People who make up at a low table or on a floor mat need somewhere to keep their things together and carry them from room to room. The product is a small Japanese-style tabletop chest of drawers for make-up, in the manner of the 1920s. It holds hairpins, combs, powder boxes and bottles. Bottles must stand upright and be easy to reach, including those at the back. One person carries the chest level with both hands, and an open drawer may be lifted away and used as a tray.

It lives indoors, in rooms that are dry in winter and damp in summer. Nothing inside may catch on fingers or cloth. No standard applies, and it mates with no other product.

This is a premium product: looks and feel come before cost, but hand work must stay reasonable. A small cabinet shop makes it in batches, with no budget for press dies or moulding tools.

| Need | Target or limit |
|---|---|
| Yearly volume | 300 |
| Space, pulls included | 370 wide, 300 deep, 280 mm high |
| Empty mass | 4.5 kg at most |
| Bottles, upright | 120 mm tall |
| Powder boxes | 60 mm high |
| Combs and hairpins, lying flat | 260 mm long |
| Contents of each drawer | 2 kg |
| Load on top | 10 kg |
| One full drawer open 150 mm | still supported; chest does not tip |
| Force to open an empty drawer | 10 N at most |
| Tug that each pull survives | 70 N |
| Gaps round closed fronts, against dust | 0.6 mm at most |
| Fronts flush with the case, all year | within 0.5 mm |

# The design

**What the brief turns into**

Five drawers at 2 kg make 10 kg of contents. With a 4 kg chest that is about 137 N to carry, or 69 N a hand. A stuck drawer puts 70 N on a single pull. The load that shapes everything else is the weather: I allow solid wood to move 1.1 percent a year across its grain, and almost nothing along it.

**Where the bottles go**

A plain stack of three full-width drawers is the obvious layout. At the height limit of 280 mm, the plinth, top and three boards take 16 + 15 + 21 = 52 mm. With 5 mm for the stop that each closes on, a bottle drawer needs about 133 mm and a powder drawer 73 mm, which leaves 22 mm for the third, or 11 mm between its floor and its stop. That is poor use of a chest.

So the tall space stands beside the lower ones. A full-width drawer, 298 mm wide inside, runs along the bottom for combs. Above it, two small drawers sit over a middle drawer on the left, with a tall compartment on the right. The case comes out at 330 x 260 x 250 mm over the plinth.

The tall compartment could have a door. It would be 126 mm wide and over 200 mm deep, so the back bottles would be reached over the front ones, and a hinge and catch would be needed. A deep drawer brings every bottle out.

**Letting the case swell in one direction**

The case is solid wood: 7 mm ash sides, a 15 mm ash top, and cedar inner boards to save mass. The sides have upright grain; the top, bottom and shelves have grain across the chest. All then have the depth across their grain and swell together, by 0.011 x 246 = 2.7 mm.

Sides with grain front to back would hold the depth steady. But they would grow 2.5 mm in height against the upright divider, and each housing would run along the grain with only 4 mm of wood behind it, ready to split.

The 4 mm plywood back touches the case only along the grain of its boards, so it can be glued all round. The plinth's side rails do cross the movement. The plinth is therefore glued and pegged only at the front; four ash buttons slide in grooves along the sides, with 3 mm each way.

**Edges that carry an open drawer**

Drawers slide on the boards beneath them. Metal slides would eat much of an 86 mm opening and spoil the look. There is no outward stop, because drawers are to serve as trays.

Pulled 227 mm out, a full small drawer has 12 mm left inside. Its 22 N acts 108 mm in front of the case, so the edge below takes 22 x 120 / 12 = 220 N. Soft cedar would dent, so each inner board has an ash facing, 30 mm deep. The facing's ends are glued into the housings, and its shoulders hide them.

**Fronts that must not jam**

In solid ash, the middle front would swell 0.86 mm. With 0.35 mm for scatter in making, it would need 1.2 mm above, twice the limit for dust. So the plain fronts are 12 mm plywood with 2 mm of ash on faces and edges, thicker than the 1.5 mm rounding. I allow them 0.1 mm either way over a year. Each is trimmed to its own opening, with 0.5 mm above and 0.25 mm a side.

The boxes behind are solid and need more room. A one-board drawer bottom 84.6 mm wide grows 0.47 mm each way, so I give 0.7 mm a side. A front can then arrive 0.7 - 0.25 = 0.45 mm off its opening. Its side edges taper back to the box over 1.5 mm, and lead it in.

A solid front on the deep drawer would need 1.9 mm above it. A mitred frame of solid ash with a floating panel would move only by the width of its two rails, 0.44 mm, but with the same scatter still need 0.8 mm. So the frame is plywood too, edged like the fronts and with 3 mm of ash on its face. The 102 mm panel is solid, and has 0.8 mm of room at each side for its 0.56 mm.

The drawer boxes are 6 mm cedar. The wider bottoms are two or four boards, half-lapped without glue and with 1 mm between them; the widest board moves about 1 mm.

**Pulls that leave the inside smooth**

The small drawers have turned copper knobs on M3 shanks, with the nut sunk in a counterbore. The middle and wide drawers have bails, each hung in two split pins. The deep drawer has a purse-shaped drop pull on one pin. The pins' legs are spread into a slot 1.5 mm deep, which hides them and stops them turning. Legs and shanks end 0.5 mm below the surface, so they don't stand out to catch on fingers or cloth.

**Making 300 a year without dies**

- Top and sides are edge-glued, planed and CNC-routed, so housings end round and stop behind the facings' shoulders.
- Inner boards and drawer parts are sawn, with routed housings or laps where needed.
- Plywood for the fronts and the deep drawer's frame is faced and edged with sawn ash, pressed between flat boards.
- Bails and drop pull are sand-cast in phosphor bronze, which asks for sections of about 2.5 mm or more.
- Knobs and rosettes are turned, and the copper backplates laser-cut.
- Split pins are brass strip bent over a mandrel.
- Bamboo pegs, 2 x 14 mm, are driven into holes drilled through the closed joints, so nothing has to be lined up beforehand.

M3 nuts, washers and wave washers are bought. A wave washer takes up the drying of the wood under each knob.

**Order of assembly**

Dowel the plinth. Face the bottom, peg it on and glue its buttons underneath. Glue the grips to the sides, and the closing stops under the top and facings. Join shelves and dividers between the sides, set this on the bottom, then add top and back. Lacquer the deep drawer's panel before its frame closes round it, so that shrinkage shows no bare edge. Glue and peg the drawers, trim each front to its opening, lacquer the show faces, and wax the running faces of the wide and deep drawers. Fit the pulls last.

**Check against the brief**

- **Volume:** no piece needs a die, but the hand work for 300 isn't shown to be reasonable: each chest has 104 pegs to drill for and drive. The hours are to be worked out from a first batch.
- **Space:** met, at 362 x 262 x 250 mm with grips and knobs, within 370 x 300 x 280 mm.
- **Mass:** likely but not certain, at about 4.1 kg against 4.5 kg: 1.9 kg of ash, 1.6 kg of cedar, 0.6 kg of plywood, the rest metal. Ash and cedar can be 15 percent denser than reckoned, which would add 0.5 kg, so boards must be chosen by weight, and the first chest weighed.
- **Contents:** met. Under the closing stops, clear heights are 133 mm for 120 mm bottles and 68 mm for 60 mm powder boxes; 260 mm combs have 298 mm.
- **2 kg a drawer:** met. If one 77 mm board of the wide drawer took all 20 N, it would see 20 x 218 / 8 / 462 = 1.2 MPa, where cedar bears over 40.
- **10 kg on top:** met. At a housing, where 12 mm is left, 100 N gives at most 100 x 312 / 4 / 5900 = 1.3 MPa; ash breaks near 100.
- **One drawer open 150 mm:** met. 89 mm stays inside. A full, evenly loaded wide drawer tips with 24 N x 23 mm = 550 N·mm, against about 3,500 from the empty case; with all 2 kg against its front, 20 x 126 + 4 x 50 = 2,720. All five evenly full and open 150 mm reach at most 5 x 550 = 2,750 N·mm, so the chest still stands. With the plinth just 2 mm out in front, as elsewhere, they would tip it, by up to 5 x 24 x 33 - 3,300 = 660 N·mm. Over 137 N that is 5 mm, so the plinth reaches 10 mm further forward, still behind the knobs.
- **Opening force:** to be tested. The deep drawer is the worst, at an estimated 9 N, and only while waxed. Wax wears, so the owner must be told to renew it.
- **70 N on each pull:** to be tested. The drop pull's single pin is the weak one: 35 N a leg x 1.6 mm / 0.45 mm³ = 125 MPa, close to yield in soft brass. Its strip must grow to about 1.2 mm, with its hole and slot to suit, which brings this to some 86 MPa.
- **Gaps of 0.6 mm:** still open, at 0.5 mm above. A drawer pushed sideways shows 2 x 0.25 = 0.5 mm too, and the year's 0.1 mm makes 0.6 mm, with nothing left for error in trimming. Fronts trimmed to 0.4 mm above and 0.2 mm a side would leave 0.1 mm for it; whether the shop can hold that must be tried before release. Solid fronts would need 0.7 mm beside and 1.0 to 1.2 mm above, or bind in a damp summer.
- **Flush within 0.5 mm:** met. Drawers keep their length while the case moves, so if they stopped on the back, fronts would stand up to 1.3 mm in or out. Instead, ash stops hang just behind the fronts, between the drawers' sides and at most 12 mm in, where 0.011 x 12 = 0.1 mm is left. The other 0.4 mm is for placing the stops, which must be set with a gauge. The boxes end 3 mm short of the back, so that the case can shrink. Their backs are 6 mm lower than the sides, to pass under the stops; lower sides would let an open drawer droop.
- **Cost:** not costed.

Two more weak spots remain. The deep drawer's sides cross the grain of its frame, so they are glued only over the 72 mm between the outer pegs. The plywood fronts hold the plain drawers' cedar sides likewise, over up to 77.6 - 6 = 72 mm, and their bottom boards over up to 91 mm; those joints are to be tested from damp to dry. The finger scoops are just 4.5 mm deep, because the sides are 7 mm, and a slip drops 14 kg. So each side has a glued-on ash grip above its scoop, 110 mm long, with upright grain to swell with the side. At 18 mm deep, the grips make the chest 326 + 2 x 18 = 362 mm wide. Their hold on a full chest is to be tested.

design.py (build123d, millimetres) builds the pieces and their assembly, and ends with product, the parts list, where each made piece names the folder of its shop programs. Its other words: bodies: what moves as one, the first standing still; joins: how the copies of a body hold; joints: a tree, each at 0 in the pose drawn; stops: copies that meet at the end of a range; order: each copy with the way it comes from, and how far; show: about six seconds of the product at work; comes_out: pulls right out; slack: loose by nature, but captive; carries: the load of its use; yearly: how many are made in a year; spec: the ratings, loads, sizes and flows of such a product.

FILE: design.py
"""Japanese tabletop make-up chest: a lacquered case on a plinth, five drawers, copper and bronze pulls."""
from collections import namedtuple
from math import pi, radians, sin, sqrt

from build123d import *


# Case
WIDTH, DEPTH, HEIGHT = 326, 246, 250
BOARD = 7  # sides, bottom, shelves and dividers
TOP, TOP_EAR = 15, 7  # the top, and the part of it that lies on the sides
EDGE_R, EASE_R = 2, 1.5  # edges of the case; of plinth and fronts
LOW_H, MID_H, MID_W = 61, 79, 179  # openings
FACING = 30  # depth of the hardwood front strips of the inner boards
HOUSING, HOUSING_STOP, GLUE = 3, 10, 0.1  # depth of a housing, where it ends behind the front, and room for glue
TONGUE = HOUSING - 0.2  # boards stop short of the housing's floor, so that the facings' shoulders close
DRY_TONGUE, DRY_ROOM = 2.5, 2  # the short divider has room to swell, and the case room to shrink behind it
PLY = 4  # case back
SCOOP_W, SCOOP_H, SCOOP_Z, SCOOP_R, SCOOP_CORNER = 58, 25, 206, 19, 4
SCOOP_DEEP, SCOOP_SHALLOW, SCOOP_FLAT = 4.5, 0.5, 7
SCOOP_LOBES, LOBE_RISE = 5, 2  # the ledge is scalloped
GRIP_L, GRIP_H, GRIP_OUT = 110, 24, 18  # a grip above each scoop
PLINTH_H, PLINTH_OUT, PLINTH_FORE = 16, 2, 12  # it stands further out in front, against tipping
PLINTH_W, DOWEL_D, DOWEL_L, DOWEL_IN = 20, 6, 24, 14  # rail and its mitre dowel
BUTTON_L, BUTTON_W, BUTTON_T, BUTTON_Y = 30, 20, 10, 73  # buttons under the case, from the middle of the plinth
BUTTON_NOSE, BUTTON_STEP, BUTTON_ROOM, BUTTON_SLIDE = 5, 5.5, 0.5, 3
GROOVE_W, GROOVE_R = 5, 16  # the buttons' grooves run out with the cutter
PEG_D, PEG_L, PEG_HOLE, PEG_POINT, HOLE_EXTRA = 2, 14, 2.05, 45, 1  # bamboo pegs with a slant-cut point
PEG_X, TOP_PEG_Y, PLINTH_PEG_Y = (-130, 0, 130), (28, 123, 218), 4

INNER = WIDTH - 2 * BOARD
REAR = DEPTH - PLY
INSIDE = REAR - FACING
LOW_Z = PLINTH_H + BOARD
MID_Z = LOW_Z + LOW_H + BOARD
SMALL_Z = MID_Z + MID_H + BOARD
TOP_Z = HEIGHT - TOP
SIDE_H = HEIGHT - TOP_EAR - PLINTH_H
SMALL_W = (MID_W - BOARD) / 2
DEEP_W = INNER - MID_W - BOARD
MID_X = (MID_W - INNER) / 2
TALL_X = MID_X + (MID_W + BOARD) / 2
PLINTH_X, PLINTH_Y = WIDTH + 2 * PLINTH_OUT, DEPTH + PLINTH_OUT + PLINTH_FORE

# Drawers
PLAY = 0.7  # at each side of a box
FRONT_PLAY, FRONT_GAP, LEAD = 0.25, 0.5, 1.5  # beside and above a trimmed front, and the length of the taper behind its edges
OVERHANG = PLAY - FRONT_PLAY
SWELL, SCATTER = 0.011, 0.35  # room above solid wood: a year's movement across the grain, and the scatter of making
BOX_DROP = 0.2  # and a little more above the sawn sides
FRONT, REBATE, WALL, BACK_IN = 12, 8, 6, 3  # the box behind each front; its bottom is as thick as its walls
BOX_END = REAR - 3  # the case has room to shrink behind the boxes
STOP_L, STOP_W, STOP_H, STOP_R = 40, 16, 5, 1  # closing stops, hung just behind the fronts
BACK_DROP = STOP_H + 1  # the drawers' backs pass under the stops
LAP, LAP_GAP = 5, 1  # the boards of a bottom overlap, unglued, with room to swell
PEG_EDGE, FRAME_PEG_PITCH, FLOOR_PEG_Y, MITRE_PEG = 12, 36, (40, 200), 6
BORDER, BORDER_T, FIELD_R, RAIL_BOW, STILE_BOW = 15.5, 3, 5, 2.5, 1.5
FRAME_W, FRAME_T, FRAME_WEB = 20, 18, 11  # the border is a frame, grooved for its panel
PANEL_T, PANEL_ROOM = 7, 0.8  # the panel has room to swell at each side

# Fittings
Bail = namedtuple("Bail", "span drop plate")
SHORT_BAIL, LONG_BAIL = Bail(31, 16.5, 58), Bail(37, 17.5, 66)
ROD_D, BOW_D = 2.8, 3.5
BELLY_D, BELLY_RISE = 5.6, 1.8
BAIL_TIP, BAIL_STRAIGHT, BAIL_R, BAIL_STATIONS = 4, 1.2, 6, 48
PLATE_T, PLATE_END_R, PLATE_WAIST, PLATE_NOTCH, PLATE_LOBE = 1, 4, 3.2, 2.8, 4.5
VINE_R, VINE_WAVES, CHASE = 1.4, 4, 0.3
KNOB_Z, SHORT_BAIL_Z, LONG_BAIL_Z, DROP_Z = 29, 52, 40, 98  # above each front's lower edge
PULL_HOLE, PULL_SINK, ROSETTE_HOLE = 3.5, 4.4, 3.8  # split pins are snug in the wood and clear in the metal
LEG_SLOT, LEG_SLOT_W, LEG_SINK = 13, 3, 1.5  # the pins' legs lie sunk in a slot, which keeps them from turning
SLOT_W, SLOT_H, SLOT_R = 3.2, 2.6, 0.2  # in the backplates
ROSETTE_D, ROSETTE_H, ROSETTE_RIM, ROSETTE_SEAT, ROSETTE_R = 14, 3, 0.5, 7, 4
KNOB_D, KNOB_OUT, COLLAR_D, NECK_D, NECK_R = 8.5, 7, 6, 4, 1.5
SHANK_D, SHANK_L, THREAD_L, LEAD_IN = 3, 14.5, 7, 0.4  # M3
WASHER_D, WASHER_BORE, WASHER_T = 7, 3.2, 0.5  # ISO 7089 M3, and the DIN 137 wave washer that follows the wood as it dries
NUT_AF, NUT_H, NUT_BORE, NUT_SINK = 5.5, 2.4, 11, 4.5  # ISO 4032 M3, sunk in the front
STRIP_T, STRIP_W, EYE_R = 1, 2.7, 1.85  # the eye has room for an unmachined casting
EYE_OUT, EYE_ANGLE, EYE_FLAT = 2.8, 43, 1.1
CLINCH = 4  # each leg of a split pin, spread behind the front
PURSE_W, PURSE_H, PURSE_DROP, PURSE_T, PURSE_DRAFT = 29, 25, 24.5, 2.6, 3  # thickness and draft for the sand mould
PURSE_FRILL, SCALLOP, PURSE_HAUNCH_R = [(0, 0.9), (3, 0.2), (7.5, -3), (12, -7), (8.3, -10), (8.3, -14)], 0.4, 11
PURSE_DOMES = [(27, 22, 2), (19, 21, 2.8)]  # width, height, rise
PLEAT_Y, PLEATS = -9.2, [(1.5, 8, 15), (3.7, 6.5, 28), (6, 5, 52)]  # foot, length, lean
LOOPS, LOOP_R, CORD_R = [(2, -11.5), (6, -11.5), (6.6, -15.6)], 1.3, 0.6
PURSE_HOLE_D, PURSE_HOLE_Y = 3.8, -2.1  # for the eye


def headroom(opening):
    return round(SWELL * opening + SCATTER, 1)


# Width and height of the front, width and height of the box, boards in its bottom, heights of its pegs, and the holes for the pull
Drawer = namedtuple("Drawer", "face height width box boards rows holes")


def plain_drawer(width, opening, boards, holes):
    box = opening - headroom(opening) - BOX_DROP
    return Drawer(width - 2 * FRONT_PLAY, opening - FRONT_GAP, width - 2 * PLAY, box, boards, (WALL + PEG_EDGE, box - PEG_EDGE), holes)


SMALL = plain_drawer(SMALL_W, TOP_Z - SMALL_Z, 1, [(0, KNOB_Z)])
MIDDLE = plain_drawer(MID_W, MID_H, 2, [(s * SHORT_BAIL.span / 2, SHORT_BAIL_Z) for s in (-1, 1)])
WIDE = plain_drawer(INNER, LOW_H, 4, [(s * LONG_BAIL.span / 2, LONG_BAIL_Z) for s in (-1, 1)])
# The panelled front has no hinge or catch: behind it is a deep drawer for bottles
DEEP = plain_drawer(DEEP_W, TOP_Z - MID_Z, 2, [(0, DROP_Z)])
FRAME_H = DEEP.height
# Its sides cross the stiles' grain, and are glued to them only between their pegs
DEEP = DEEP._replace(rows=[FRAME_H / 2 + i * FRAME_PEG_PITCH for i in (-1, 0, 1)])

MIN, MID, MAX = Align.MIN, Align.CENTER, Align.MAX


def pointing(point, way):
    return Plane(origin=point, z_dir=way).location


# Each peg's hole is drilled in one go through the glued joint.
def peg_holes(places, origin=(0, 0, 0)):
    """Drills for the pegs at these places, in a piece that lies at origin."""
    with Locations(*[Pos(-Vector(origin)) * place for place in places]):
        Hole(PEG_HOLE / 2, PEG_L + HOLE_EXTRA)


def back_pegs(z):
    return [pointing((x, DEPTH, z), (0, 1, 0)) for x in PEG_X]


def top_pegs(hand):
    return [Pos(hand * (WIDTH - BOARD) / 2, y, HEIGHT) for y in TOP_PEG_Y]


PLINTH_PEGS = [Pos(x, PLINTH_PEG_Y, LOW_Z) for x in PEG_X]
BACK_PEG_Z = {"Bottom-1": LOW_Z - BOARD / 2, "Long shelf-1": MID_Z - BOARD / 2, "Top-1": TOP_Z + (TOP - TOP_EAR) / 2}


# ---- Case. Top, sides and the wide inner boards all have the depth across their grain, and swell together.
# Each is a panel of narrow boards glued edge to edge, drawn and sawn as one board

def make_top():
    with BuildPart() as top:
        Box(WIDTH, DEPTH, TOP, align=(MID, MIN, MIN))
        fillet(top.edges().sort_by(Axis.Z)[4:], EDGE_R)
        with BuildSketch():  # rebates for sides and back
            Rectangle(WIDTH, DEPTH, align=(MID, MIN))
            Rectangle(INNER, REAR, align=(MID, MIN), mode=Mode.SUBTRACT)
        extrude(amount=TOP - TOP_EAR, mode=Mode.SUBTRACT)
        with BuildSketch():  # stopped housings for the dividers
            with Locations(*[(x, (HOUSING_STOP + DEPTH) / 2) for x in (MID_X, TALL_X)]):
                SlotCenterToCenter(DEPTH - HOUSING_STOP, BOARD + GLUE, rotation=90)
        extrude(amount=HOUSING, mode=Mode.SUBTRACT)
        peg_holes(back_pegs(BACK_PEG_Z["Top-1"]) + top_pegs(-1) + top_pegs(1), (0, 0, TOP_Z))
    return top.part


def side_housings(shelves):
    """Height of the middle, and width: the bottom's is open at the lower edge."""
    return [(0, 2 * BOARD + GLUE)] + [(z - BOARD / 2 - PLINTH_H, BOARD + GLUE) for z in shelves]


def scoop_outline():
    """Hangs from the x axis."""
    cusps = [(SCOOP_W * (i / SCOOP_LOBES - 0.5), -LOBE_RISE) for i in range(SCOOP_LOBES + 1)]
    with BuildSketch() as outline:
        with BuildLine():
            for a, b in zip(cusps, cusps[1:]):
                SagittaArc(a, b, LOBE_RISE)
            Polyline(cusps[-1], (SCOOP_W / 2, -SCOOP_H), (-SCOOP_W / 2, -SCOOP_H), cusps[0])
        make_face()
        fillet([v for v in outline.vertices().group_by(Axis.Y)[-1] if abs(v.X) > SCOOP_W / 2 - 1], SCOOP_CORNER)
        fillet(outline.vertices().group_by(Axis.Y)[0], SCOOP_R)
    return outline.sketch


def case_side(shelves):
    """A left side with its inner face on x = 0, grain upright."""
    with BuildPart() as side:
        Box(BOARD, DEPTH, SIDE_H, align=(MAX, MIN, MIN))
        fillet(side.edges().filter_by(Axis.Z).group_by(Axis.X)[0], EDGE_R)
        with BuildSketch(Plane.YZ):  # stopped housings, and the rebate for the back
            for z, width in side_housings(shelves):
                with Locations(((HOUSING_STOP + DEPTH) / 2, z)):
                    SlotCenterToCenter(DEPTH - HOUSING_STOP, width)
            with Locations((REAR, 0)):
                Rectangle(PLY, SIDE_H, align=MIN)
        extrude(amount=-HOUSING, mode=Mode.SUBTRACT)
        peg_holes(top_pegs(-1), (-INNER / 2, 0, PLINTH_H))
        with BuildPart(mode=Mode.SUBTRACT):  # finger scoop, deepest under its ledge
            with BuildSketch(Plane.YZ.offset(-BOARD)):
                with Locations((DEPTH / 2, SCOOP_Z - PLINTH_H)):
                    add(scoop_outline())
            extrude(amount=SCOOP_DEEP, dir=(1, 0, 0))
            with BuildSketch(Plane.XZ):
                with Locations((-BOARD, SCOOP_Z - PLINTH_H)):
                    Polygon((0, 0), (0, -SCOOP_H), (SCOOP_SHALLOW, -SCOOP_H), (SCOOP_DEEP, -SCOOP_FLAT), (SCOOP_DEEP, 0), align=None)
            extrude(amount=-DEPTH, mode=Mode.INTERSECT)
    return side.part


def make_left_side():
    return case_side([MID_Z, SMALL_Z])


def make_right_side():  # its scoop matches the left one
    return mirror(case_side([MID_Z]), Plane.YZ)


def make_grip():
    """Glued to a side above its scoop, grain upright like the side's; its inner face is on x = 0."""
    with BuildPart() as grip:
        Box(GRIP_OUT, GRIP_L, GRIP_H, align=(MAX, MID, MIN))
        fillet(grip.edges().sort_by(Axis.X)[:8], EDGE_R)
    return grip.part


def inner_board(span, housing=None, pegs=(), z=0):
    """Lies flat, grain along x, between housings that are span apart; may be housed for another board."""
    with BuildPart() as board:
        with Locations((0, FACING)):
            Box(span + 2 * TONGUE, INSIDE, BOARD, align=(MID, MIN, MIN))
        if housing is not None:
            with Locations((housing, 0, BOARD)):
                Box(BOARD + GLUE, DEPTH, HOUSING, align=(MID, MIN, MAX), mode=Mode.SUBTRACT)
        if pegs:
            peg_holes(pegs, (0, 0, z - BOARD))
    return board.part


SHELF_HOUSING = SMALL_Z - BOARD / 2 - (MID_Z + TOP_Z) / 2  # from the tall divider's middle


def make_bottom():
    return inner_board(INNER, None, back_pegs(BACK_PEG_Z["Bottom-1"]), LOW_Z)


def make_long_shelf():
    return inner_board(INNER, TALL_X, back_pegs(BACK_PEG_Z["Long shelf-1"]), MID_Z)


def make_short_shelf():
    return inner_board(MID_W, 0)


def make_tall_divider():
    return inner_board(TOP_Z - MID_Z, SHELF_HOUSING)


def make_short_divider():
    """One narrow board, grain front to back: it is glued to its facing only, and lies dry in its housings."""
    with BuildPart() as board:
        with Locations((0, FACING)):
            Box(TOP_Z - SMALL_Z + 2 * DRY_TONGUE, INSIDE - DRY_ROOM, BOARD, align=(MID, MIN, MIN))
    return board.part


def facing(span, housing=None, pegs=()):
    """Glued to its board and sanded flush with it. Its ends lie in the same housings, so that the walls carry an open drawer."""
    with BuildPart() as strip:
        with BuildSketch():
            Rectangle(span + 2 * TONGUE, FACING, align=(MID, MIN))
            with GridLocations(span + 2 * TONGUE, 0, 2, 1):  # shoulders
                SlotCenterToCenter(2 * HOUSING_STOP, 2 * TONGUE, rotation=90, mode=Mode.SUBTRACT)
        extrude(amount=BOARD)
        if housing is not None:
            with BuildSketch(Plane.XY.offset(BOARD)):
                with Locations((housing, (HOUSING_STOP + FACING) / 2)):
                    SlotCenterToCenter(FACING - HOUSING_STOP, BOARD + GLUE, rotation=90)
            extrude(amount=-HOUSING, mode=Mode.SUBTRACT)
        if pegs:
            peg_holes(pegs, (0, 0, PLINTH_H))
    return strip.part


def make_bottom_facing():
    return facing(INNER, None, PLINTH_PEGS)


def make_long_facing():
    return facing(INNER, TALL_X)


def make_shelf_facing():
    return facing(MID_W, 0)


def make_tall_facing():
    return facing(TOP_Z - MID_Z, SHELF_HOUSING)


def make_short_facing():
    return facing(TOP_Z - SMALL_Z)


def make_stop():
    """Glued under the board above a drawer, grain along x; its front face is on y = 0."""
    with BuildPart() as stop:
        Box(STOP_L, STOP_W, STOP_H, align=(MID, MIN, MAX))
        fillet(stop.edges().group_by(Axis.Z)[0], STOP_R)
    return stop.part


def make_back():
    with BuildPart() as back:
        Box(INNER + 2 * TONGUE, PLY, SIDE_H, align=(MID, MIN, MIN))
        peg_holes([peg for z in BACK_PEG_Z.values() for peg in back_pegs(z)], (0, REAR, PLINTH_H))
    return back.part


def mitre(length, across):
    """Keeps that member of a frame whose outer edge lies on the x axis."""
    with BuildPart(mode=Mode.PRIVATE) as wedge:
        with BuildSketch():
            Trapezoid(length, across, 45, align=(MID, MIN))
        extrude(amount=HEIGHT)
    add(wedge.part, mode=Mode.INTERSECT)


def dowel_place(length, end):
    return pointing((end * (length / 2 - DOWEL_IN), DOWEL_IN, PLINTH_H / 2), (end, 1, 0))


# The plinth is glued and pegged to the case along the front. Four buttons hold its side rails up,
# and slide in their grooves as the case swells in depth.
def plinth_rail(length, pegs=(), grooved=False):
    with BuildPart() as rail:
        with BuildSketch():
            RectangleRounded(length, 2 * PLINTH_W, EDGE_R, align=(MID, MIN))
        extrude(amount=PLINTH_H)
        fillet(rail.edges().group_by(Axis.Z)[-1], EASE_R)
        mitre(length, PLINTH_W)
        with Locations(dowel_place(length, -1), dowel_place(length, 1)):
            Hole((DOWEL_D + GLUE) / 2, DOWEL_L / 2 + HOLE_EXTRA)
        if pegs:
            peg_holes(pegs, FRONT_RAIL.position)
        if grooved:
            with BuildSketch(Plane.XY.offset(PLINTH_H - BUTTON_STEP)):
                with Locations(*[(s * BUTTON_Y, GROOVE_FLOOR) for s in (-1, 1)]):
                    SlotOverall(GROOVE_L + 2 * GROOVE_R, 2 * GROOVE_R, align=(MID, MIN))
            extrude(amount=-GROOVE_W, mode=Mode.SUBTRACT)
    return rail.part


FRONT_RAIL, REAR_RAIL = Pos(0, -PLINTH_FORE), Pos(0, DEPTH + PLINTH_OUT) * Rot(Z=180)
LEFT_RAIL, RIGHT_RAIL = [Pos(s * PLINTH_X / 2, PLINTH_Y / 2 - PLINTH_FORE) * Rot(Z=s * 90) for s in (-1, 1)]
GROOVE_L, GROOVE_FLOOR = BUTTON_W + 2 * BUTTON_SLIDE, PLINTH_W - BUTTON_NOSE - BUTTON_ROOM


def make_plinth_front():
    return plinth_rail(PLINTH_X, PLINTH_PEGS)


def make_plinth_rear():
    return plinth_rail(PLINTH_X)


def make_plinth_side():
    return plinth_rail(PLINTH_Y, grooved=True)


def make_button():
    """Glued under the bottom, grain along x; its shoulder is on x = 0."""
    with BuildPart() as button:
        with Locations((-BUTTON_NOSE, 0)):
            Box(BUTTON_L, BUTTON_W, BUTTON_T, align=(MIN, MID, MAX))
        Box(BUTTON_NOSE, BUTTON_W, BUTTON_STEP, align=(MAX, MID, MAX), mode=Mode.SUBTRACT)
    return button.part


def make_dowel():
    with BuildPart() as dowel:
        Cylinder(DOWEL_D / 2, DOWEL_L)
    return dowel.part


def make_peg():
    with BuildPart() as peg:
        Cylinder(PEG_D / 2, PEG_L + PEG_D, align=(MID, MID, MAX))
        split(bisect_by=Plane(Pos(Z=PEG_D / 2 - PEG_L) * Rot(Y=-PEG_POINT)))
    return peg.part


# ---- Drawers. A drawer's origin is the middle of the lower edge of its opening.
# Each front closes on a stop just behind it, and so stays flush as the case swells and shrinks.
# Plain fronts and the deep drawer's frame are plywood, faced and edged with ash, and drawn as if of one material.

def box_start(d):
    return (FRAME_T if d is DEEP else FRONT) - REBATE


def side_at(d, hand):
    return (hand * (d.width - WALL) / 2, box_start(d), WALL)


def board_at(d, i):
    """The middle of a bottom board's front end. The right-hand board is the left-hand one turned over."""
    return Pos((i + 0.5) * d.width / d.boards - d.width / 2, box_start(d), WALL / 2) * Rot(Y=180 * (0 < i == d.boards - 1))


BACK_AT = (0, BOX_END - BACK_IN - WALL / 2, WALL)
FRAME = Pos(0, FRAME_T, FRAME_H / 2) * Rot(X=90)
RAILS = [FRAME * Rot(Z=a) * Pos(0, -FRAME_H / 2) for a in (0, 180)]
STILES = [FRAME * Rot(Z=a) * Pos(0, -DEEP.face / 2) for a in (270, 90)]


def drawer_pegs(d):
    """Each peg's place, the part that it passes through, and the part that it ends in. The bottom's boards go by number."""
    fore, aft = box_start(d) + REBATE / 2, BACK_AT[1]
    ends = {"back": aft} if d is DEEP else {"front": fore, "back": aft}
    pegs = [(pointing((board_at(d, i).position.X, y, 0), (0, 0, -1)), i, end) for i in range(d.boards) for end, y in ends.items()]
    for hand, side, board in ((-1, "left", 0), (1, "right", d.boards - 1)):
        front = side + " stile" if d is DEEP else "front"
        pegs += [(pointing((side_at(d, hand)[0], y, 0), (0, 0, -1)), board, side) for y in FLOOR_PEG_Y]
        pegs += [(pointing((hand * d.width / 2, y, z), (hand, 0, 0)), side, end) for end, y in ((front, fore), ("back", aft)) for z in d.rows]
        if d is DEEP:  # one across each mitre
            pegs += [(pointing((hand * (d.width / 2 - MITRE_PEG), MITRE_PEG, z), (0, 0, way)), rail, front)
                     for rail, z, way in (("low rail", 0, -1), ("top rail", FRAME_H, 1))]
    return pegs


def pegs_in(d, part, at=Location()):
    return [at.inverse() * place for place, *parts in drawer_pegs(d) if part in parts]


def pull_seats(d, thick):
    """Cuts the inner face of a front for the knob's nut, or for the split pins, whose legs bend over a countersink."""
    with Locations(*[pointing((x, thick, z), (0, 1, 0)) for x, z in d.holes]):
        if d is SMALL:
            CounterBoreHole(PULL_HOLE / 2, NUT_BORE / 2, NUT_SINK)
        else:
            CounterSinkHole(PULL_HOLE / 2, PULL_SINK / 2 + LEG_SINK, counter_sink_angle=90)
    if d is not SMALL:
        with BuildSketch(Plane.XZ.offset(-thick), mode=Mode.PRIVATE) as slots:
            with Locations(*d.holes):
                SlotCenterToCenter(LEG_SLOT, LEG_SLOT_W, rotation=90)
        extrude(slots.sketch, amount=LEG_SINK, mode=Mode.SUBTRACT)

def drawer_front(d):
    face, box, step = d.face / 2, d.width / 2, FRONT - REBATE
    with BuildPart() as front:
        with BuildSketch():  # the trimmed edges taper back to the box
            Polygon((-face, 0), (face, 0), (face, step - LEAD), (box, step), (box, FRONT), (-box, FRONT), (-box, step), (-face, step - LEAD), align=None)
        extrude(amount=d.height)
        fillet(front.faces().sort_by(Axis.Y)[0].edges(), EASE_R)
        with BuildSketch(Plane.XZ.offset(-FRONT)):  # rebates for sides and bottom
            Rectangle(d.width, d.height, align=(MID, MIN))
            with Locations((0, WALL)):
                Rectangle(d.width - 2 * WALL, d.height, align=(MID, MIN), mode=Mode.SUBTRACT)
        extrude(amount=REBATE, mode=Mode.SUBTRACT)
        fillet(front.faces().sort_by(Axis.Y)[-1].edges().sort_by(Axis.Z)[-1], EASE_R)
        pull_seats(d, FRONT)
        peg_holes(pegs_in(d, "front"))
    return front.part


def make_deep_front():
    """The panel, grain upright. It floats in the border's grooves, kept central by a spot of glue at the middle of each end."""
    with BuildPart() as panel:
        with Locations((0, 0, FRAME_H / 2)):
            Box(DEEP.face - 2 * (FRAME_WEB + PANEL_ROOM), PANEL_T, FRAME_H - 2 * (FRAME_WEB + GLUE), align=(MID, MIN, MID))
        pull_seats(DEEP, PANEL_T)
    return panel.part


def drawer_side(d):
    with BuildPart() as side:
        Box(WALL, BOX_END - box_start(d), d.box - WALL, align=(MID, MIN, MIN))
        peg_holes(pegs_in(d, "right"), side_at(d, 1))
    return side.part


def drawer_back(d):
    with BuildPart() as back:
        Box(d.width - 2 * WALL, WALL, d.box - WALL - BACK_DROP, align=(MID, MID, MIN))
        peg_holes(pegs_in(d, "back"), BACK_AT)
    return back.part


def drawer_bottom(d, i=0):
    """One board, grain front to back, with a half lap toward each neighbour."""
    width, length = d.width / d.boards, BOX_END - box_start(d)
    with BuildPart() as board:
        Box(width, length, WALL, align=(MID, MIN, MID))
        for hand in [-1] * (i > 0) + [1] * (i < d.boards - 1):
            with Locations((hand * (width - LAP_GAP) / 2, 0, -hand * WALL / 4)):
                Box(LAP, length, WALL / 2, align=(MID, MIN, MID))
                with Locations((0, 0, hand * WALL / 2)):
                    Box(LAP, length, WALL / 2, align=(MID, MIN, MID), mode=Mode.SUBTRACT)
        peg_holes(pegs_in(d, i, board_at(d, i)))
    return board.part


def make_small_front(): return drawer_front(SMALL)
def make_small_side(): return drawer_side(SMALL)
def make_small_back(): return drawer_back(SMALL)
def make_small_bottom(): return drawer_bottom(SMALL)
def make_middle_front(): return drawer_front(MIDDLE)
def make_middle_side(): return drawer_side(MIDDLE)
def make_middle_back(): return drawer_back(MIDDLE)
def make_middle_bottom(): return drawer_bottom(MIDDLE)
def make_wide_front(): return drawer_front(WIDE)
def make_wide_side(): return drawer_side(WIDE)
def make_wide_back(): return drawer_back(WIDE)
def make_wide_bottom(): return drawer_bottom(WIDE)
def make_wide_board(): return drawer_bottom(WIDE, 1)
def make_deep_side(): return drawer_side(DEEP)
def make_deep_back(): return drawer_back(DEEP)
def make_deep_bottom(): return drawer_bottom(DEEP)

def border(length, across, bow, other_bow, rebate, pegs):
    """One member of the mitred frame. Its show lip leaves a field with waisted edges and round corners."""
    x, y0, y1 = length / 2 - BORDER, BORDER, across - BORDER
    lip = FRAME_T - BORDER_T
    groove = lip - PANEL_T - GLUE
    with BuildPart() as member:
        with BuildSketch(Plane.XY.offset(lip)):
            Rectangle(length, across, align=(MID, MIN))
            with BuildSketch(mode=Mode.SUBTRACT) as field:
                with BuildLine():
                    SagittaArc((-x, y0), (x, y0), bow)
                    SagittaArc((x, y0), (x, y1), other_bow)
                    SagittaArc((x, y1), (-x, y1), bow)
                    SagittaArc((-x, y1), (-x, y0), other_bow)
                make_face()
                fillet(field.vertices(), FIELD_R)
        extrude(amount=BORDER_T)
        fillet(member.edges().group_by(Axis.Z)[-1], EASE_R)
        with BuildSketch(Plane.YZ):  # behind the lip: a groove for the panel, and a rebate for the box
            Polygon((rebate, 0), (FRAME_W, 0), (FRAME_W, groove), (FRAME_WEB, groove), (FRAME_WEB, lip), (0, lip),
                    (0, REBATE + LEAD), (OVERHANG, REBATE), (rebate, REBATE), align=None)
        extrude(amount=length / 2, both=True)
        mitre(length, FRAME_W)
        peg_holes(pegs)
    return member.part


def make_border_rail():
    with BuildPart() as rail:
        add(border(DEEP.face, FRAME_H, RAIL_BOW, STILE_BOW, WALL, pegs_in(DEEP, "low rail", RAILS[0])))
        with GridLocations(DEEP.width - WALL, 0, 2, 1):  # clears the box's sides at the mitres
            Box(WALL, FRAME_W, REBATE, align=(MID, MIN, MIN), mode=Mode.SUBTRACT)
    return rail.part


def make_border_stile():
    return border(FRAME_H, DEEP.face, STILE_BOW, RAIL_BOW, WALL + OVERHANG, pegs_in(DEEP, "left stile", STILES[0]))


# ---- Fittings. Each lies on its back, with z pointing out of the drawer.

def make_rosette():
    with BuildPart() as rosette:
        with BuildSketch(Plane.XZ):
            with BuildLine():
                rim, seat = (ROSETTE_D / 2, ROSETTE_RIM), (ROSETTE_SEAT / 2, ROSETTE_H)
                Polyline(seat, (0, ROSETTE_H), (0, 0), (ROSETTE_D / 2, 0), rim)
                RadiusArc(seat, rim, ROSETTE_R)
            make_face()
        revolve(axis=Axis.Z)
        Hole(ROSETTE_HOLE / 2)
    return rosette.part


# The knob's hollow neck runs tangent into its ball
BALL = Vector(0, KNOB_OUT)
COVE = Vector(NECK_D / 2 + NECK_R, KNOB_OUT - sqrt((KNOB_D / 2 + NECK_R) ** 2 - (NECK_D / 2 + NECK_R) ** 2))
COLLAR = Vector(COLLAR_D / 2, COVE.Y - sqrt(NECK_R**2 - (COVE.X - COLLAR_D / 2) ** 2))
THROAT = BALL + (COVE - BALL).normalized() * KNOB_D / 2
CROWN = BALL + Vector(0, KNOB_D / 2)


def make_knob():
    with BuildPart() as knob:
        with BuildSketch(Plane.XZ):
            with BuildLine():
                Polyline(CROWN, (0, -SHANK_L), (SHANK_D / 2, -SHANK_L), (SHANK_D / 2, 0), (COLLAR_D / 2, 0), COLLAR)
                RadiusArc(COLLAR, THROAT, NECK_R)
                RadiusArc(CROWN, THROAT, KNOB_D / 2)
            make_face()
        revolve(axis=Axis.Z)
        chamfer(knob.edges().sort_by(Axis.Z)[0], LEAD_IN)
    return knob.part


def make_washer():
    with BuildPart() as washer:
        Cylinder(WASHER_D / 2, WASHER_T, align=(MID, MID, MIN))
        Hole(WASHER_BORE / 2)
    return washer.part


def make_nut():
    with BuildPart() as nut:
        with BuildSketch():
            RegularPolygon(NUT_AF / 2, 6, major_radius=False)
        extrude(amount=NUT_H)
        Hole(SHANK_D / 2)
    return nut.part


def bail(b):
    """Hangs from the x axis: two inturned pivots, two bows, and a grip that swells and rises in the middle."""
    shoulder = b.span / 2 + BAIL_STRAIGHT
    with BuildPart() as pull:
        with BuildSketch(Plane.YZ.offset(shoulder)):
            Circle(ROD_D / 2)
        extrude(amount=-BAIL_STRAIGHT - BAIL_TIP)
        chamfer(pull.edges().sort_by(Axis.X)[0], LEAD_IN)
        mirror(about=Plane.YZ)
        with BuildLine() as loop:
            bow = JernArc((shoulder, 0), (1, 0), BAIL_R, -90)
            knee = JernArc(bow @ 1, (0, -1), b.drop - BAIL_R, -90)
            Spline(knee @ 1, (0, BELLY_RISE - b.drop), tangents=[(-1, 0), (-1, 0)])
            mirror(about=Plane.YZ)
        path = loop.wire()
        for f in [i / BAIL_STATIONS for i in range(BAIL_STATIONS + 1)]:
            turned = min(min(f, 1 - f) * path.length / BAIL_R, pi / 2)
            with BuildSketch(Plane(path @ f, x_dir=(0, 0, 1), z_dir=path % f)):
                Circle((ROD_D + (BOW_D - ROD_D) * sin(turned) + (BELLY_D - BOW_D) * sin(pi * f) ** 10) / 2)
        loft()
    return pull.part


def make_short_bail():
    return bail(SHORT_BAIL)


def make_long_bail():
    return bail(LONG_BAIL)


def vine():
    with BuildLine() as line:
        for i in range(VINE_WAVES):
            CenterArc(((2 * i + 1) * VINE_R, 0), VINE_R, 160 * (-1) ** i, -140 * (-1) ** i)
        mirror(about=Plane.YZ)
    return line.edges()


def backplate(b):
    end = b.plate / 2 - PLATE_END_R
    with BuildPart() as plate:
        with BuildSketch():
            with BuildLine():
                lobe = (PLATE_LOBE, PLATE_END_R)
                RadiusArc((0, PLATE_NOTCH), lobe, PLATE_END_R)
                ThreePointArc(lobe, (end / 2, PLATE_WAIST), (end, PLATE_END_R))
                RadiusArc((end, PLATE_END_R), (b.plate / 2, 0), PLATE_END_R)
                mirror(about=Plane.XZ)
                mirror(about=Plane.YZ)
            make_face()
            with GridLocations(b.span, 0, 2, 1):
                RectangleRounded(SLOT_W, SLOT_H, SLOT_R, mode=Mode.SUBTRACT)
        extrude(amount=PLATE_T)
        with BuildSketch(Plane.XY.offset(PLATE_T)):
            trace(vine(), CHASE)
        extrude(amount=-CHASE, mode=Mode.SUBTRACT)
    return plate.part


def make_short_backplate():
    return backplate(SHORT_BAIL)


def make_long_backplate():
    return backplate(LONG_BAIL)


def purse():
    """The drop pull as cast: a drawstring purse with a pleated frill, a looped cord and a full belly."""
    top, first, second, tip, neck, waist = PURSE_FRILL
    with BuildPart() as pull:
        with BuildSketch(Plane.XY.offset(PURSE_T / 2)):
            with BuildLine():
                hip = (PURSE_W / 2, -PURSE_DROP)
                haunch = JernArc(hip, (0, -1), PURSE_HAUNCH_R, -60)
                TangentArc((0, -PURSE_DROP - PURSE_H / 2), haunch @ 1, tangent=(1, 0))
                TangentArc(hip, waist, tangent=(0, 1))
                Polyline(waist, neck, tip)
                SagittaArc(second, tip, SCALLOP)
                SagittaArc(first, second, SCALLOP)
                TangentArc(top, first, tangent=(1, 0))
                mirror(about=Plane.YZ)
            make_face()
        extrude(amount=-PURSE_T, taper=-PURSE_DRAFT)
        for width, height, rise in PURSE_DOMES:
            ball = Sphere(1, rotation=(-90, 0, 90), mode=Mode.PRIVATE)
            with Locations((0, -PURSE_DROP, PURSE_T / 4)):
                add(scale(ball, (width / 2, height / 2, rise), mode=Mode.PRIVATE))
        split(bisect_by=Plane.XY.offset(-PURSE_T / 2))
        for hand in (-1, 1):
            with Locations(*[(hand * x, y, PURSE_T / 2) for x, y in LOOPS]):
                Torus(LOOP_R, CORD_R)
            for x, length, angle in PLEATS:
                ridge = Plane.XY.offset(PURSE_T / 2).location * Pos(hand * x, PLEAT_Y) * Rot(Z=90 - hand * angle)
                with BuildSketch(ridge):
                    SlotOverall(length, 2 * CORD_R, align=(MIN, MID))
                    split(bisect_by=Plane.XZ)
                revolve(axis=Axis.X.located(ridge))
    return pull.part


def make_drop_pull():
    with BuildPart() as pull:
        add(purse())
        with Locations((0, PURSE_HOLE_Y)):
            Hole(PURSE_HOLE_D / 2)
    return pull.part


def split_pin(grip, spread=True):
    """Eye on the x axis, legs toward -z through grip; as fitted they are spread, and before that straight."""
    eye, bend = EYE_R + STRIP_T / 2, 1.5 * STRIP_T
    with BuildPart() as pin:
        with BuildSketch(Plane.YZ):
            with BuildLine() as middle:
                loop = CenterArc((0, 0), eye, 90, -90 - EYE_ANGLE)
                flat = PolarLine(loop @ 1, EYE_FLAT, direction=loop % 1)
                neck = JernArc(flat @ 1, flat % 1, bend, EYE_ANGLE)
                leg = Line(neck @ 1, ((neck @ 1).X, STRIP_T - EYE_OUT - grip))
                if spread:
                    knee = JernArc(leg @ 1, (0, -1), bend, 90)
                    PolarLine(knee @ 1, CLINCH, 0)
                else:
                    PolarLine(leg @ 1, CLINCH + radians(90) * bend, -90)
                mirror(about=Plane.YZ)
            trace(line_width=STRIP_T)
        extrude(amount=STRIP_W / 2, both=True)
    return pin.part


BAIL_GRIP, DROP_GRIP = PLATE_T + FRONT - LEG_SINK, ROSETTE_H + PANEL_T - LEG_SINK


def make_bail_pin():
    return split_pin(BAIL_GRIP)


def make_drop_pin():
    return split_pin(DROP_GRIP)


# ---- Places

SMALLS = [Pos(MID_X + s * (SMALL_W + BOARD) / 2, 0, SMALL_Z) for s in (-1, 1)]
MIDDLE_AT, WIDE_AT, DEEP_AT = Pos(MID_X, 0, MID_Z), Pos(0, 0, LOW_Z), Pos((INNER - DEEP_W) / 2, 0, MID_Z)
# Joint, kind of drawer, its number among that kind, sizes, place
DRAWERS = [("left drawer", "Small", 1, SMALL, SMALLS[0]), ("right drawer", "Small", 2, SMALL, SMALLS[1]),
           ("middle drawer", "Middle", 1, MIDDLE, MIDDLE_AT), ("wide drawer", "Wide", 1, WIDE, WIDE_AT),
           ("deep drawer", "Deep", 1, DEEP, DEEP_AT)]


def on_front(d, at, out):
    """The place of a fitting that stands so far out from a drawer's face."""
    return at * Pos(0, (BORDER_T if d is DEEP else 0) - out, d.holes[0][1]) * Rot(X=90)


def bottom_copies(kind, n, d):
    """From left to right."""
    inner = [f"{kind} drawer board-{i}" for i in range(1, d.boards - 1)]
    return [f"{kind} drawer bottom-{n}", *inner, f"{kind} drawer bottom-2"][:d.boards]


BORDERS = {"low rail": "Border rail-1", "top rail": "Border rail-2", "left stile": "Border stile-1", "right stile": "Border stile-2"}


def drawer_copies(kind, n, d):
    return {"front": f"{kind} drawer front-{n}", "left": f"{kind} drawer side-{2 * n - 1}", "right": f"{kind} drawer side-{2 * n}",
            "back": f"{kind} drawer back-{n}", **dict(enumerate(bottom_copies(kind, n, d))), **BORDERS}


# Every peg: its place, the copy that it passes through, and the copy that it ends in
SIDES = ["Left side-1", "Right side-1"]
PEGS = [(peg, "Bottom facing-1", "Plinth front-1") for peg in PLINTH_PEGS]
PEGS += [(peg, "Top-1", side) for hand, side in zip((-1, 1), SIDES) for peg in top_pegs(hand)]
PEGS += [(peg, "Back-1", board) for board, z in BACK_PEG_Z.items() for peg in back_pegs(z)]
PEGS += [(at * peg, *(drawer_copies(kind, n, d)[part] for part in parts)) for _, kind, n, d, at in DRAWERS for peg, *parts in drawer_pegs(d)]

BUTTONS = [rail * Pos(s * BUTTON_Y, PLINTH_W + BUTTON_ROOM, PLINTH_H) * Rot(Z=90) for rail in (LEFT_RAIL, RIGHT_RAIL) for s in (-1, 1)]
GRIPS_AT = [Pos(s * WIDTH / 2, DEPTH / 2, SCOOP_Z) * Rot(Z=90 + s * 90) for s in (-1, 1)]
# The deep drawer's stop reaches into the rebate of its top rail
STOPS_AT = [at * Pos(0, FRAME_T - REBATE if d is DEEP else FRONT, d.height + FRONT_GAP) for *_, d, at in DRAWERS]
LONG_SHELF = Pos(0, 0, MID_Z - BOARD)
SHORT_SHELF = Pos(MID_X, 0, SMALL_Z - BOARD)
TALL_DIVIDER = Pos(TALL_X + BOARD / 2, 0, (MID_Z + TOP_Z) / 2) * Rot(Y=-90)
SHORT_DIVIDER = Pos(MID_X + BOARD / 2, 0, (SMALL_Z + TOP_Z) / 2) * Rot(Y=-90)
SHORT_PIVOT, LONG_PIVOT = on_front(MIDDLE, MIDDLE_AT, PLATE_T + EYE_OUT), on_front(WIDE, WIDE_AT, PLATE_T + EYE_OUT)
DROP_PIVOT = on_front(DEEP, DEEP_AT, ROSETTE_H + EYE_OUT)
NUT_SEATS = [on_front(SMALL, at, NUT_SINK - FRONT) * Rot(X=180) for at in SMALLS]

if __name__ == "__main__":
    peg, dowel, rosette, bail_pin = make_peg(), make_dowel(), make_rosette(), make_bail_pin()
    assembly = Compound(children=[
        Pos(0, 0, TOP_Z) * make_top(),  # Top-1
        Pos(-INNER / 2, 0, PLINTH_H) * make_left_side(),  # Left side-1
        Pos(INNER / 2, 0, PLINTH_H) * make_right_side(),  # Right side-1
        Pos(0, 0, PLINTH_H) * make_bottom(),  # Bottom-1
        LONG_SHELF * make_long_shelf(),  # Long shelf-1
        SHORT_SHELF * make_short_shelf(),  # Short shelf-1
        TALL_DIVIDER * make_tall_divider(),  # Tall divider-1
        SHORT_DIVIDER * make_short_divider(),  # Short divider-1
        Pos(0, 0, PLINTH_H) * make_bottom_facing(),  # Bottom facing-1
        LONG_SHELF * make_long_facing(),  # Long facing-1
        SHORT_SHELF * make_shelf_facing(),  # Shelf facing-1
        TALL_DIVIDER * make_tall_facing(),  # Tall facing-1
        SHORT_DIVIDER * make_short_facing(),  # Short facing-1
        Pos(0, REAR, PLINTH_H) * make_back(),  # Back-1
        FRONT_RAIL * make_plinth_front(),  # Plinth front-1
        REAR_RAIL * make_plinth_rear(),  # Plinth rear-1
        LEFT_RAIL * make_plinth_side(),  # Plinth left-1
        RIGHT_RAIL * make_plinth_side(),  # Plinth right-1
        *[at * make_button() for at in BUTTONS],  # Button
        *[at * make_grip() for at in GRIPS_AT],  # Grip
        *[at * make_stop() for at in STOPS_AT],  # Stop
        *[rail * dowel_place(PLINTH_X, end) * dowel for rail in (FRONT_RAIL, REAR_RAIL) for end in (-1, 1)],  # Dowel
        *[at * make_small_front() for at in SMALLS],  # Small drawer front
        *[at * Pos(side_at(SMALL, hand)) * make_small_side() for at in SMALLS for hand in (-1, 1)],  # Small drawer side
        *[at * Pos(BACK_AT) * make_small_back() for at in SMALLS],  # Small drawer back
        *[at * board_at(SMALL, 0) * make_small_bottom() for at in SMALLS],  # Small drawer bottom
        MIDDLE_AT * make_middle_front(),  # Middle drawer front-1
        *[MIDDLE_AT * Pos(side_at(MIDDLE, hand)) * make_middle_side() for hand in (-1, 1)],  # Middle drawer side
        MIDDLE_AT * Pos(BACK_AT) * make_middle_back(),  # Middle drawer back-1
        *[MIDDLE_AT * board_at(MIDDLE, i) * make_middle_bottom() for i in (0, 1)],  # Middle drawer bottom
        WIDE_AT * make_wide_front(),  # Wide drawer front-1
        *[WIDE_AT * Pos(side_at(WIDE, hand)) * make_wide_side() for hand in (-1, 1)],  # Wide drawer side
        WIDE_AT * Pos(BACK_AT) * make_wide_back(),  # Wide drawer back-1
        *[WIDE_AT * board_at(WIDE, i) * make_wide_bottom() for i in (0, WIDE.boards - 1)],  # Wide drawer bottom
        *[WIDE_AT * board_at(WIDE, i) * make_wide_board() for i in range(1, WIDE.boards - 1)],  # Wide drawer board
        DEEP_AT * Pos(0, BORDER_T) * make_deep_front(),  # Deep drawer front-1
        *[DEEP_AT * Pos(side_at(DEEP, hand)) * make_deep_side() for hand in (-1, 1)],  # Deep drawer side
        DEEP_AT * Pos(BACK_AT) * make_deep_back(),  # Deep drawer back-1
        *[DEEP_AT * board_at(DEEP, i) * make_deep_bottom() for i in (0, 1)],  # Deep drawer bottom
        *[DEEP_AT * at * make_border_rail() for at in RAILS],  # Border rail
        *[DEEP_AT * at * make_border_stile() for at in STILES],  # Border stile
        *[place * peg for place, *_ in PEGS],  # Peg
        *[on_front(SMALL, at, 0) * rosette for at in SMALLS],  # Rosette
        on_front(DEEP, DEEP_AT, 0) * rosette,  # Rosette-3
        *[on_front(SMALL, at, ROSETTE_H) * make_knob() for at in SMALLS],  # Knob
        *[seat * make_washer() for seat in NUT_SEATS],  # Washer
        *[seat * Pos(Z=WASHER_T) * make_washer() for seat in NUT_SEATS],  # Wave washer
        *[seat * Pos(Z=2 * WASHER_T) * make_nut() for seat in NUT_SEATS],  # Nut
        on_front(MIDDLE, MIDDLE_AT, 0) * make_short_backplate(),  # Short backplate-1
        on_front(WIDE, WIDE_AT, 0) * make_long_backplate(),  # Long backplate-1
        *[pivot * Pos(x, 0) * bail_pin for pivot, d in ((SHORT_PIVOT, MIDDLE), (LONG_PIVOT, WIDE)) for x, _ in d.holes],  # Bail split pin

        DROP_PIVOT * make_drop_pin(),  # Drop split pin-1
        SHORT_PIVOT * make_short_bail(),  # Short bail-1
        LONG_PIVOT * make_long_bail(),  # Long bail-1
        DROP_PIVOT * make_drop_pull(),  # Drop pull-1
    ])

# ---- The product

STAINED, DARK = "#542610 ash", "#24201d"  # red-brown under lacquer; darkened metal
KEYAKI = {"material": "ash", "finish": STAINED}
FACED = {"material": "plywood", "finish": STAINED}  # under 2 of ash, or 3 on the frame's face
CEDAR = {"material": "cedar", "finish": "cedar"}
MADE = {
    **dict.fromkeys(["Top", "Left side", "Right side", "Bottom facing", "Long facing", "Shelf facing", "Tall facing", "Short facing",
                     "Plinth front", "Plinth rear", "Plinth left", "Plinth right", "Deep drawer front", "Grip"], KEYAKI),
    **dict.fromkeys(["Border rail", "Border stile", "Small drawer front", "Middle drawer front", "Wide drawer front"], FACED),
    **dict.fromkeys(["Bottom", "Long shelf", "Short shelf", "Tall divider", "Short divider", "Wide drawer board"], CEDAR),
    **{f"{kind} drawer {part}": CEDAR for kind in ("Small", "Middle", "Wide", "Deep") for part in ("side", "back", "bottom")},
    "Back": {"material": "plywood", "finish": "#542610 plywood"},
    **dict.fromkeys(["Button", "Stop"], {"material": "ash", "finish": "ash"}),
    "Dowel": {"material": "beech", "finish": "beech"},
    "Peg": {"material": "bamboo", "finish": "#6a3d1e bamboo"},  # smoked bamboo
    "Knob": {"material": "copper", "finish": "copper"},
    **dict.fromkeys(["Rosette", "Short backplate", "Long backplate"], {"material": "copper", "finish": DARK + " copper"}),
    **dict.fromkeys(["Bail split pin", "Drop split pin"], {"material": "brass C260", "finish": "#7d6a55 brass", "set": True}),
    **dict.fromkeys(["Short bail", "Long bail"], {"material": "phosphor bronze", "finish": "bronze"}),
    "Drop pull": {"material": "phosphor bronze", "finish": DARK + " bronze"},
}

UP, DOWN, FORE, AFT, PORT, STARBOARD = [0, 0, 1], [0, 0, -1], [0, -1, 0], [0, 1, 0], [-1, 0, 0], [1, 0, 0]
FACINGS = {"Bottom-1": "Bottom facing-1", "Long shelf-1": "Long facing-1", "Short shelf-1": "Shelf facing-1",
           "Tall divider-1": "Tall facing-1", "Short divider-1": "Short facing-1"}
GRIPS = ["Grip-1", "Grip-2"]
# Each drawer's closing stop, and the board that it hangs from
STOPS = {"Stop-1": "Top-1", "Stop-2": "Top-1", "Stop-3": "Shelf facing-1", "Stop-4": "Long facing-1", "Stop-5": "Top-1"}
# Each inner board, and the boards that house its ends
HOUSED = {"Bottom-1": SIDES, "Long shelf-1": SIDES, "Short shelf-1": ["Left side-1", "Tall divider-1"],
          "Tall divider-1": ["Long shelf-1", "Top-1"], "Short divider-1": ["Short shelf-1", "Top-1"]}
MITRES = [("Plinth front-1", "Plinth left-1"), ("Plinth front-1", "Plinth right-1"), ("Plinth rear-1", "Plinth right-1"), ("Plinth rear-1", "Plinth left-1")]
# Pull, its drawer, pivot, plate and split pins
PULLS = [("Short bail-1", "middle drawer", SHORT_PIVOT, "Short backplate-1", ["Bail split pin-1", "Bail split pin-2"]),
         ("Long bail-1", "wide drawer", LONG_PIVOT, "Long backplate-1", ["Bail split pin-3", "Bail split pin-4"]),
         ("Drop pull-1", "deep drawer", DROP_PIVOT, "Rosette-3", ["Drop split pin-1"])]


def put(copies, way, travel=30):
    return {"put": copies, "from": way, "travel": travel}


def pegs_through(*copies):
    return [f"Peg-{i}" for i, (_, outer, _) in enumerate(PEGS, 1) if outer in copies]


def stops_under(board):
    return [put([stop], DOWN) for stop, above in STOPS.items() if above == board]


def faced(board):
    return {"group": board, "steps": [{"put": [board]}, put([FACINGS[board]], FORE), *stops_under(FACINGS[board])]}


def drawer_steps(joint, kind, n, d):
    c, boards = drawer_copies(kind, n, d), bottom_copies(kind, n, d)
    steps = [{"put": [c["front"]]}]
    if d is DEEP:
        steps += [put([c[member]], way) for member, way in zip(BORDERS, (DOWN, UP, PORT, STARBOARD))]
        steps += [put(pegs_through(c["low rail"]), DOWN), put(pegs_through(c["top rail"]), UP)]
    steps += [put([c["left"], c["right"]], AFT), put([c["back"]], AFT), *[put([board], DOWN) for board in reversed(boards)],
              put(pegs_through(c["left"]), PORT), put(pegs_through(c["right"]), STARBOARD), put(pegs_through(*boards), DOWN)]
    if d is SMALL:
        steps += [put([f"Rosette-{n}"], FORE), put([f"Knob-{n}"], FORE), *[put([f"{name}-{n}"], AFT) for name in ("Washer", "Wave washer", "Nut")]]
    for pull, drawer, _, plate, pins in PULLS:
        if drawer == joint:
            hang = [put([pin], way, 10) for pin, way in zip(pins, (STARBOARD, PORT))] if len(pins) == 2 else [{"put": pins, "in_place": "opened"}]
            steps += [put([plate], FORE), {"group": pull, "steps": [{"put": [pull]}, *hang]}, put(["@" + pull], FORE)]
    return steps


def copies_in(steps):
    return [c for step in steps for c in (copies_in(step["steps"]) if "group" in step else step["put"]) if c[0] != "@"]

GLUED = [*FACINGS.items(), *MITRES, *[(f"Dowel-{i}", rail) for i, rails in enumerate(MITRES, 1) for rail in rails],
         *[(board, side) for board in ("Top-1", "Back-1") for side in SIDES],
         *[(board, wall) for board, walls in HOUSED.items() for wall in walls if board != "Short divider-1"],
         *[(FACINGS[board], FACINGS.get(wall, wall)) for board, walls in HOUSED.items() for wall in walls],
         *[("Back-1", board) for board in BACK_PEG_Z], ("Plinth front-1", "Bottom facing-1"),
         *[(f"Button-{i + 1}", "Bottom-1") for i in range(len(BUTTONS))],
         *zip(GRIPS, SIDES), *STOPS.items(),
         *[(f"Border rail-{i}", copy) for i in (1, 2) for copy in ("Border stile-1", "Border stile-2", "Deep drawer front-1")],
         *[(f"Peg-{i}", copy) for i, (_, *copies) in enumerate(PEGS, 1) for copy in copies]]
for _, kind, n, d, _ in DRAWERS:
    c = drawer_copies(kind, n, d)
    left, low, right = ("left stile", "low rail", "right stile") if d is DEEP else ["front"] * 3
    pairs = [(left, "left"), (right, "right"), ("back", "left"), ("back", "right"), (0, "left"), (d.boards - 1, "right")]
    GLUED += [(c[a], c[b]) for a, b in pairs + [(i, end) for i in range(d.boards) for end in (low, "back")]]
STEPS = {joint: drawer_steps(joint, kind, n, d) for joint, kind, n, d, _ in DRAWERS}

product = {
    "name": "Japanese make-up chest",
    "yearly": 300,
    "pieces": {**{name: {"folder": name.lower().replace(" ", "_"), **stuff} for name, stuff in MADE.items()},
               "Washer": {"bought": "ISO7089 M3"}, "Wave washer": {"bought": "DIN137 M3"}, "Nut": {"bought": "ISO4032 M3"}},
    "bodies": {"case": ["Top-1"],
               **{joint: [c for c in copies_in(steps) if c not in [pull for pull, *_ in PULLS]] for joint, steps in STEPS.items()},
               **{pull[:-2].lower(): [pull] for pull, *_ in PULLS}},
    "joins": [[a, b, "glue"] for a, b in GLUED]
    + [[pin, drawer.capitalize() + " front-1", "stake"] for _, drawer, _, _, pins in PULLS for pin in pins],
    "joints": [{"name": joint, "type": "slide", "on": "case", "moves": joint, "at": list(at.position), "axis": FORE,
                "range": [0, REAR], "comes_out": True} for joint, *_, at in DRAWERS]
    + [{"name": pull[:-2].lower(), "type": "hinge", "on": drawer, "moves": pull[:-2].lower(), "at": list(pivot.position),
        "axis": PORT, "slack": True} for pull, drawer, pivot, *_ in PULLS],
    "stops": [{"joint": joint, "at": 0, "between": [drawer_copies(kind, n, d)["top rail" if d is DEEP else "front"], stop]}
              for stop, (joint, kind, n, d, _) in zip(STOPS, DRAWERS)],
    "order": [
        {"put": ["Plinth front-1"]}, put(["Dowel-1"], [-1, 1, 0]), put(["Plinth left-1"], [-1, 1, 0]), put(["Dowel-2", "Dowel-4"], [1, 1, 0]),
        {"group": "plinth half", "steps": [{"put": ["Plinth right-1"]}, put(["Dowel-3"], [-1, 1, 0]), put(["Plinth rear-1"], [-1, 1, 0])]},
        put(["@plinth half"], [1, 1, 0]),
        faced("Bottom-1"), put(["@Bottom-1"], UP), put(pegs_through("Bottom facing-1"), UP),
        *[{"put": [f"Button-{n}", f"Button-{n + 1}"], "path": [[way * 10, 0, 0], [0, 0, -30]]} for n, way in ((1, 1), (3, -1))],
        {"group": "carcase", "steps": [
            {"put": ["Long shelf-1"]}, put([FACINGS["Long shelf-1"]], FORE), *stops_under(FACINGS["Long shelf-1"]),
            faced("Tall divider-1"), put(["@Tall divider-1"], UP), faced("Short shelf-1"), put(["@Short shelf-1"], PORT),
            faced("Short divider-1"), put(["@Short divider-1"], UP),
            *[step for side, grip, way in zip(SIDES, GRIPS, (PORT, STARBOARD))
              for step in ({"group": side, "steps": [{"put": [side]}, put([grip], way)]}, put(["@" + side], way))]]},
        put(["@carcase"], UP), {"group": "Top-1", "steps": [{"put": ["Top-1"]}, *stops_under("Top-1")]}, put(["@Top-1"], UP),
        put(pegs_through("Top-1"), UP), put(["Back-1"], AFT), put(pegs_through("Back-1"), AFT),
        *[step for joint, steps in STEPS.items() for step in ({"group": joint, "steps": steps}, put(["@" + joint], FORE, DEPTH + 10))],
    ],
    "show": [{"move": {"long bail": 90, "drop pull": 90}, "seconds": 0.7},
             {"move": {"wide drawer": 150, "deep drawer": 110}, "seconds": 1.2},
             {"move": {"long bail": 0, "drop pull": 0, "short bail": 90}, "seconds": 0.6},
             {"move": {"middle drawer": 100, "left drawer": 60, "right drawer": 40}, "seconds": 1.2},
             {"move": {"short bail": 0}, "seconds": 0.6},
             {"move": {joint: 0 for joint in STEPS}, "seconds": 1.7}],
    # With every drawer so loaded, all five may stand 150 out at once.
    "carries": [{"on": ["Top-1"], "newtons": 100}, *[{"on": bottom_copies(kind, n, d), "newtons": 20} for _, kind, n, d, _ in DRAWERS]],
    "spec": {"size": [WIDTH + 2 * GRIP_OUT, DEPTH + PLINTH_OUT + ROSETTE_H + CROWN.Y, HEIGHT], "grams": 4100,
             "loads": [{"on": pull, "newtons": 70, "way": FORE} for pull in ("Knob-1", "Knob-2", "Short bail-1", "Long bail-1", "Drop pull-1")]},
}
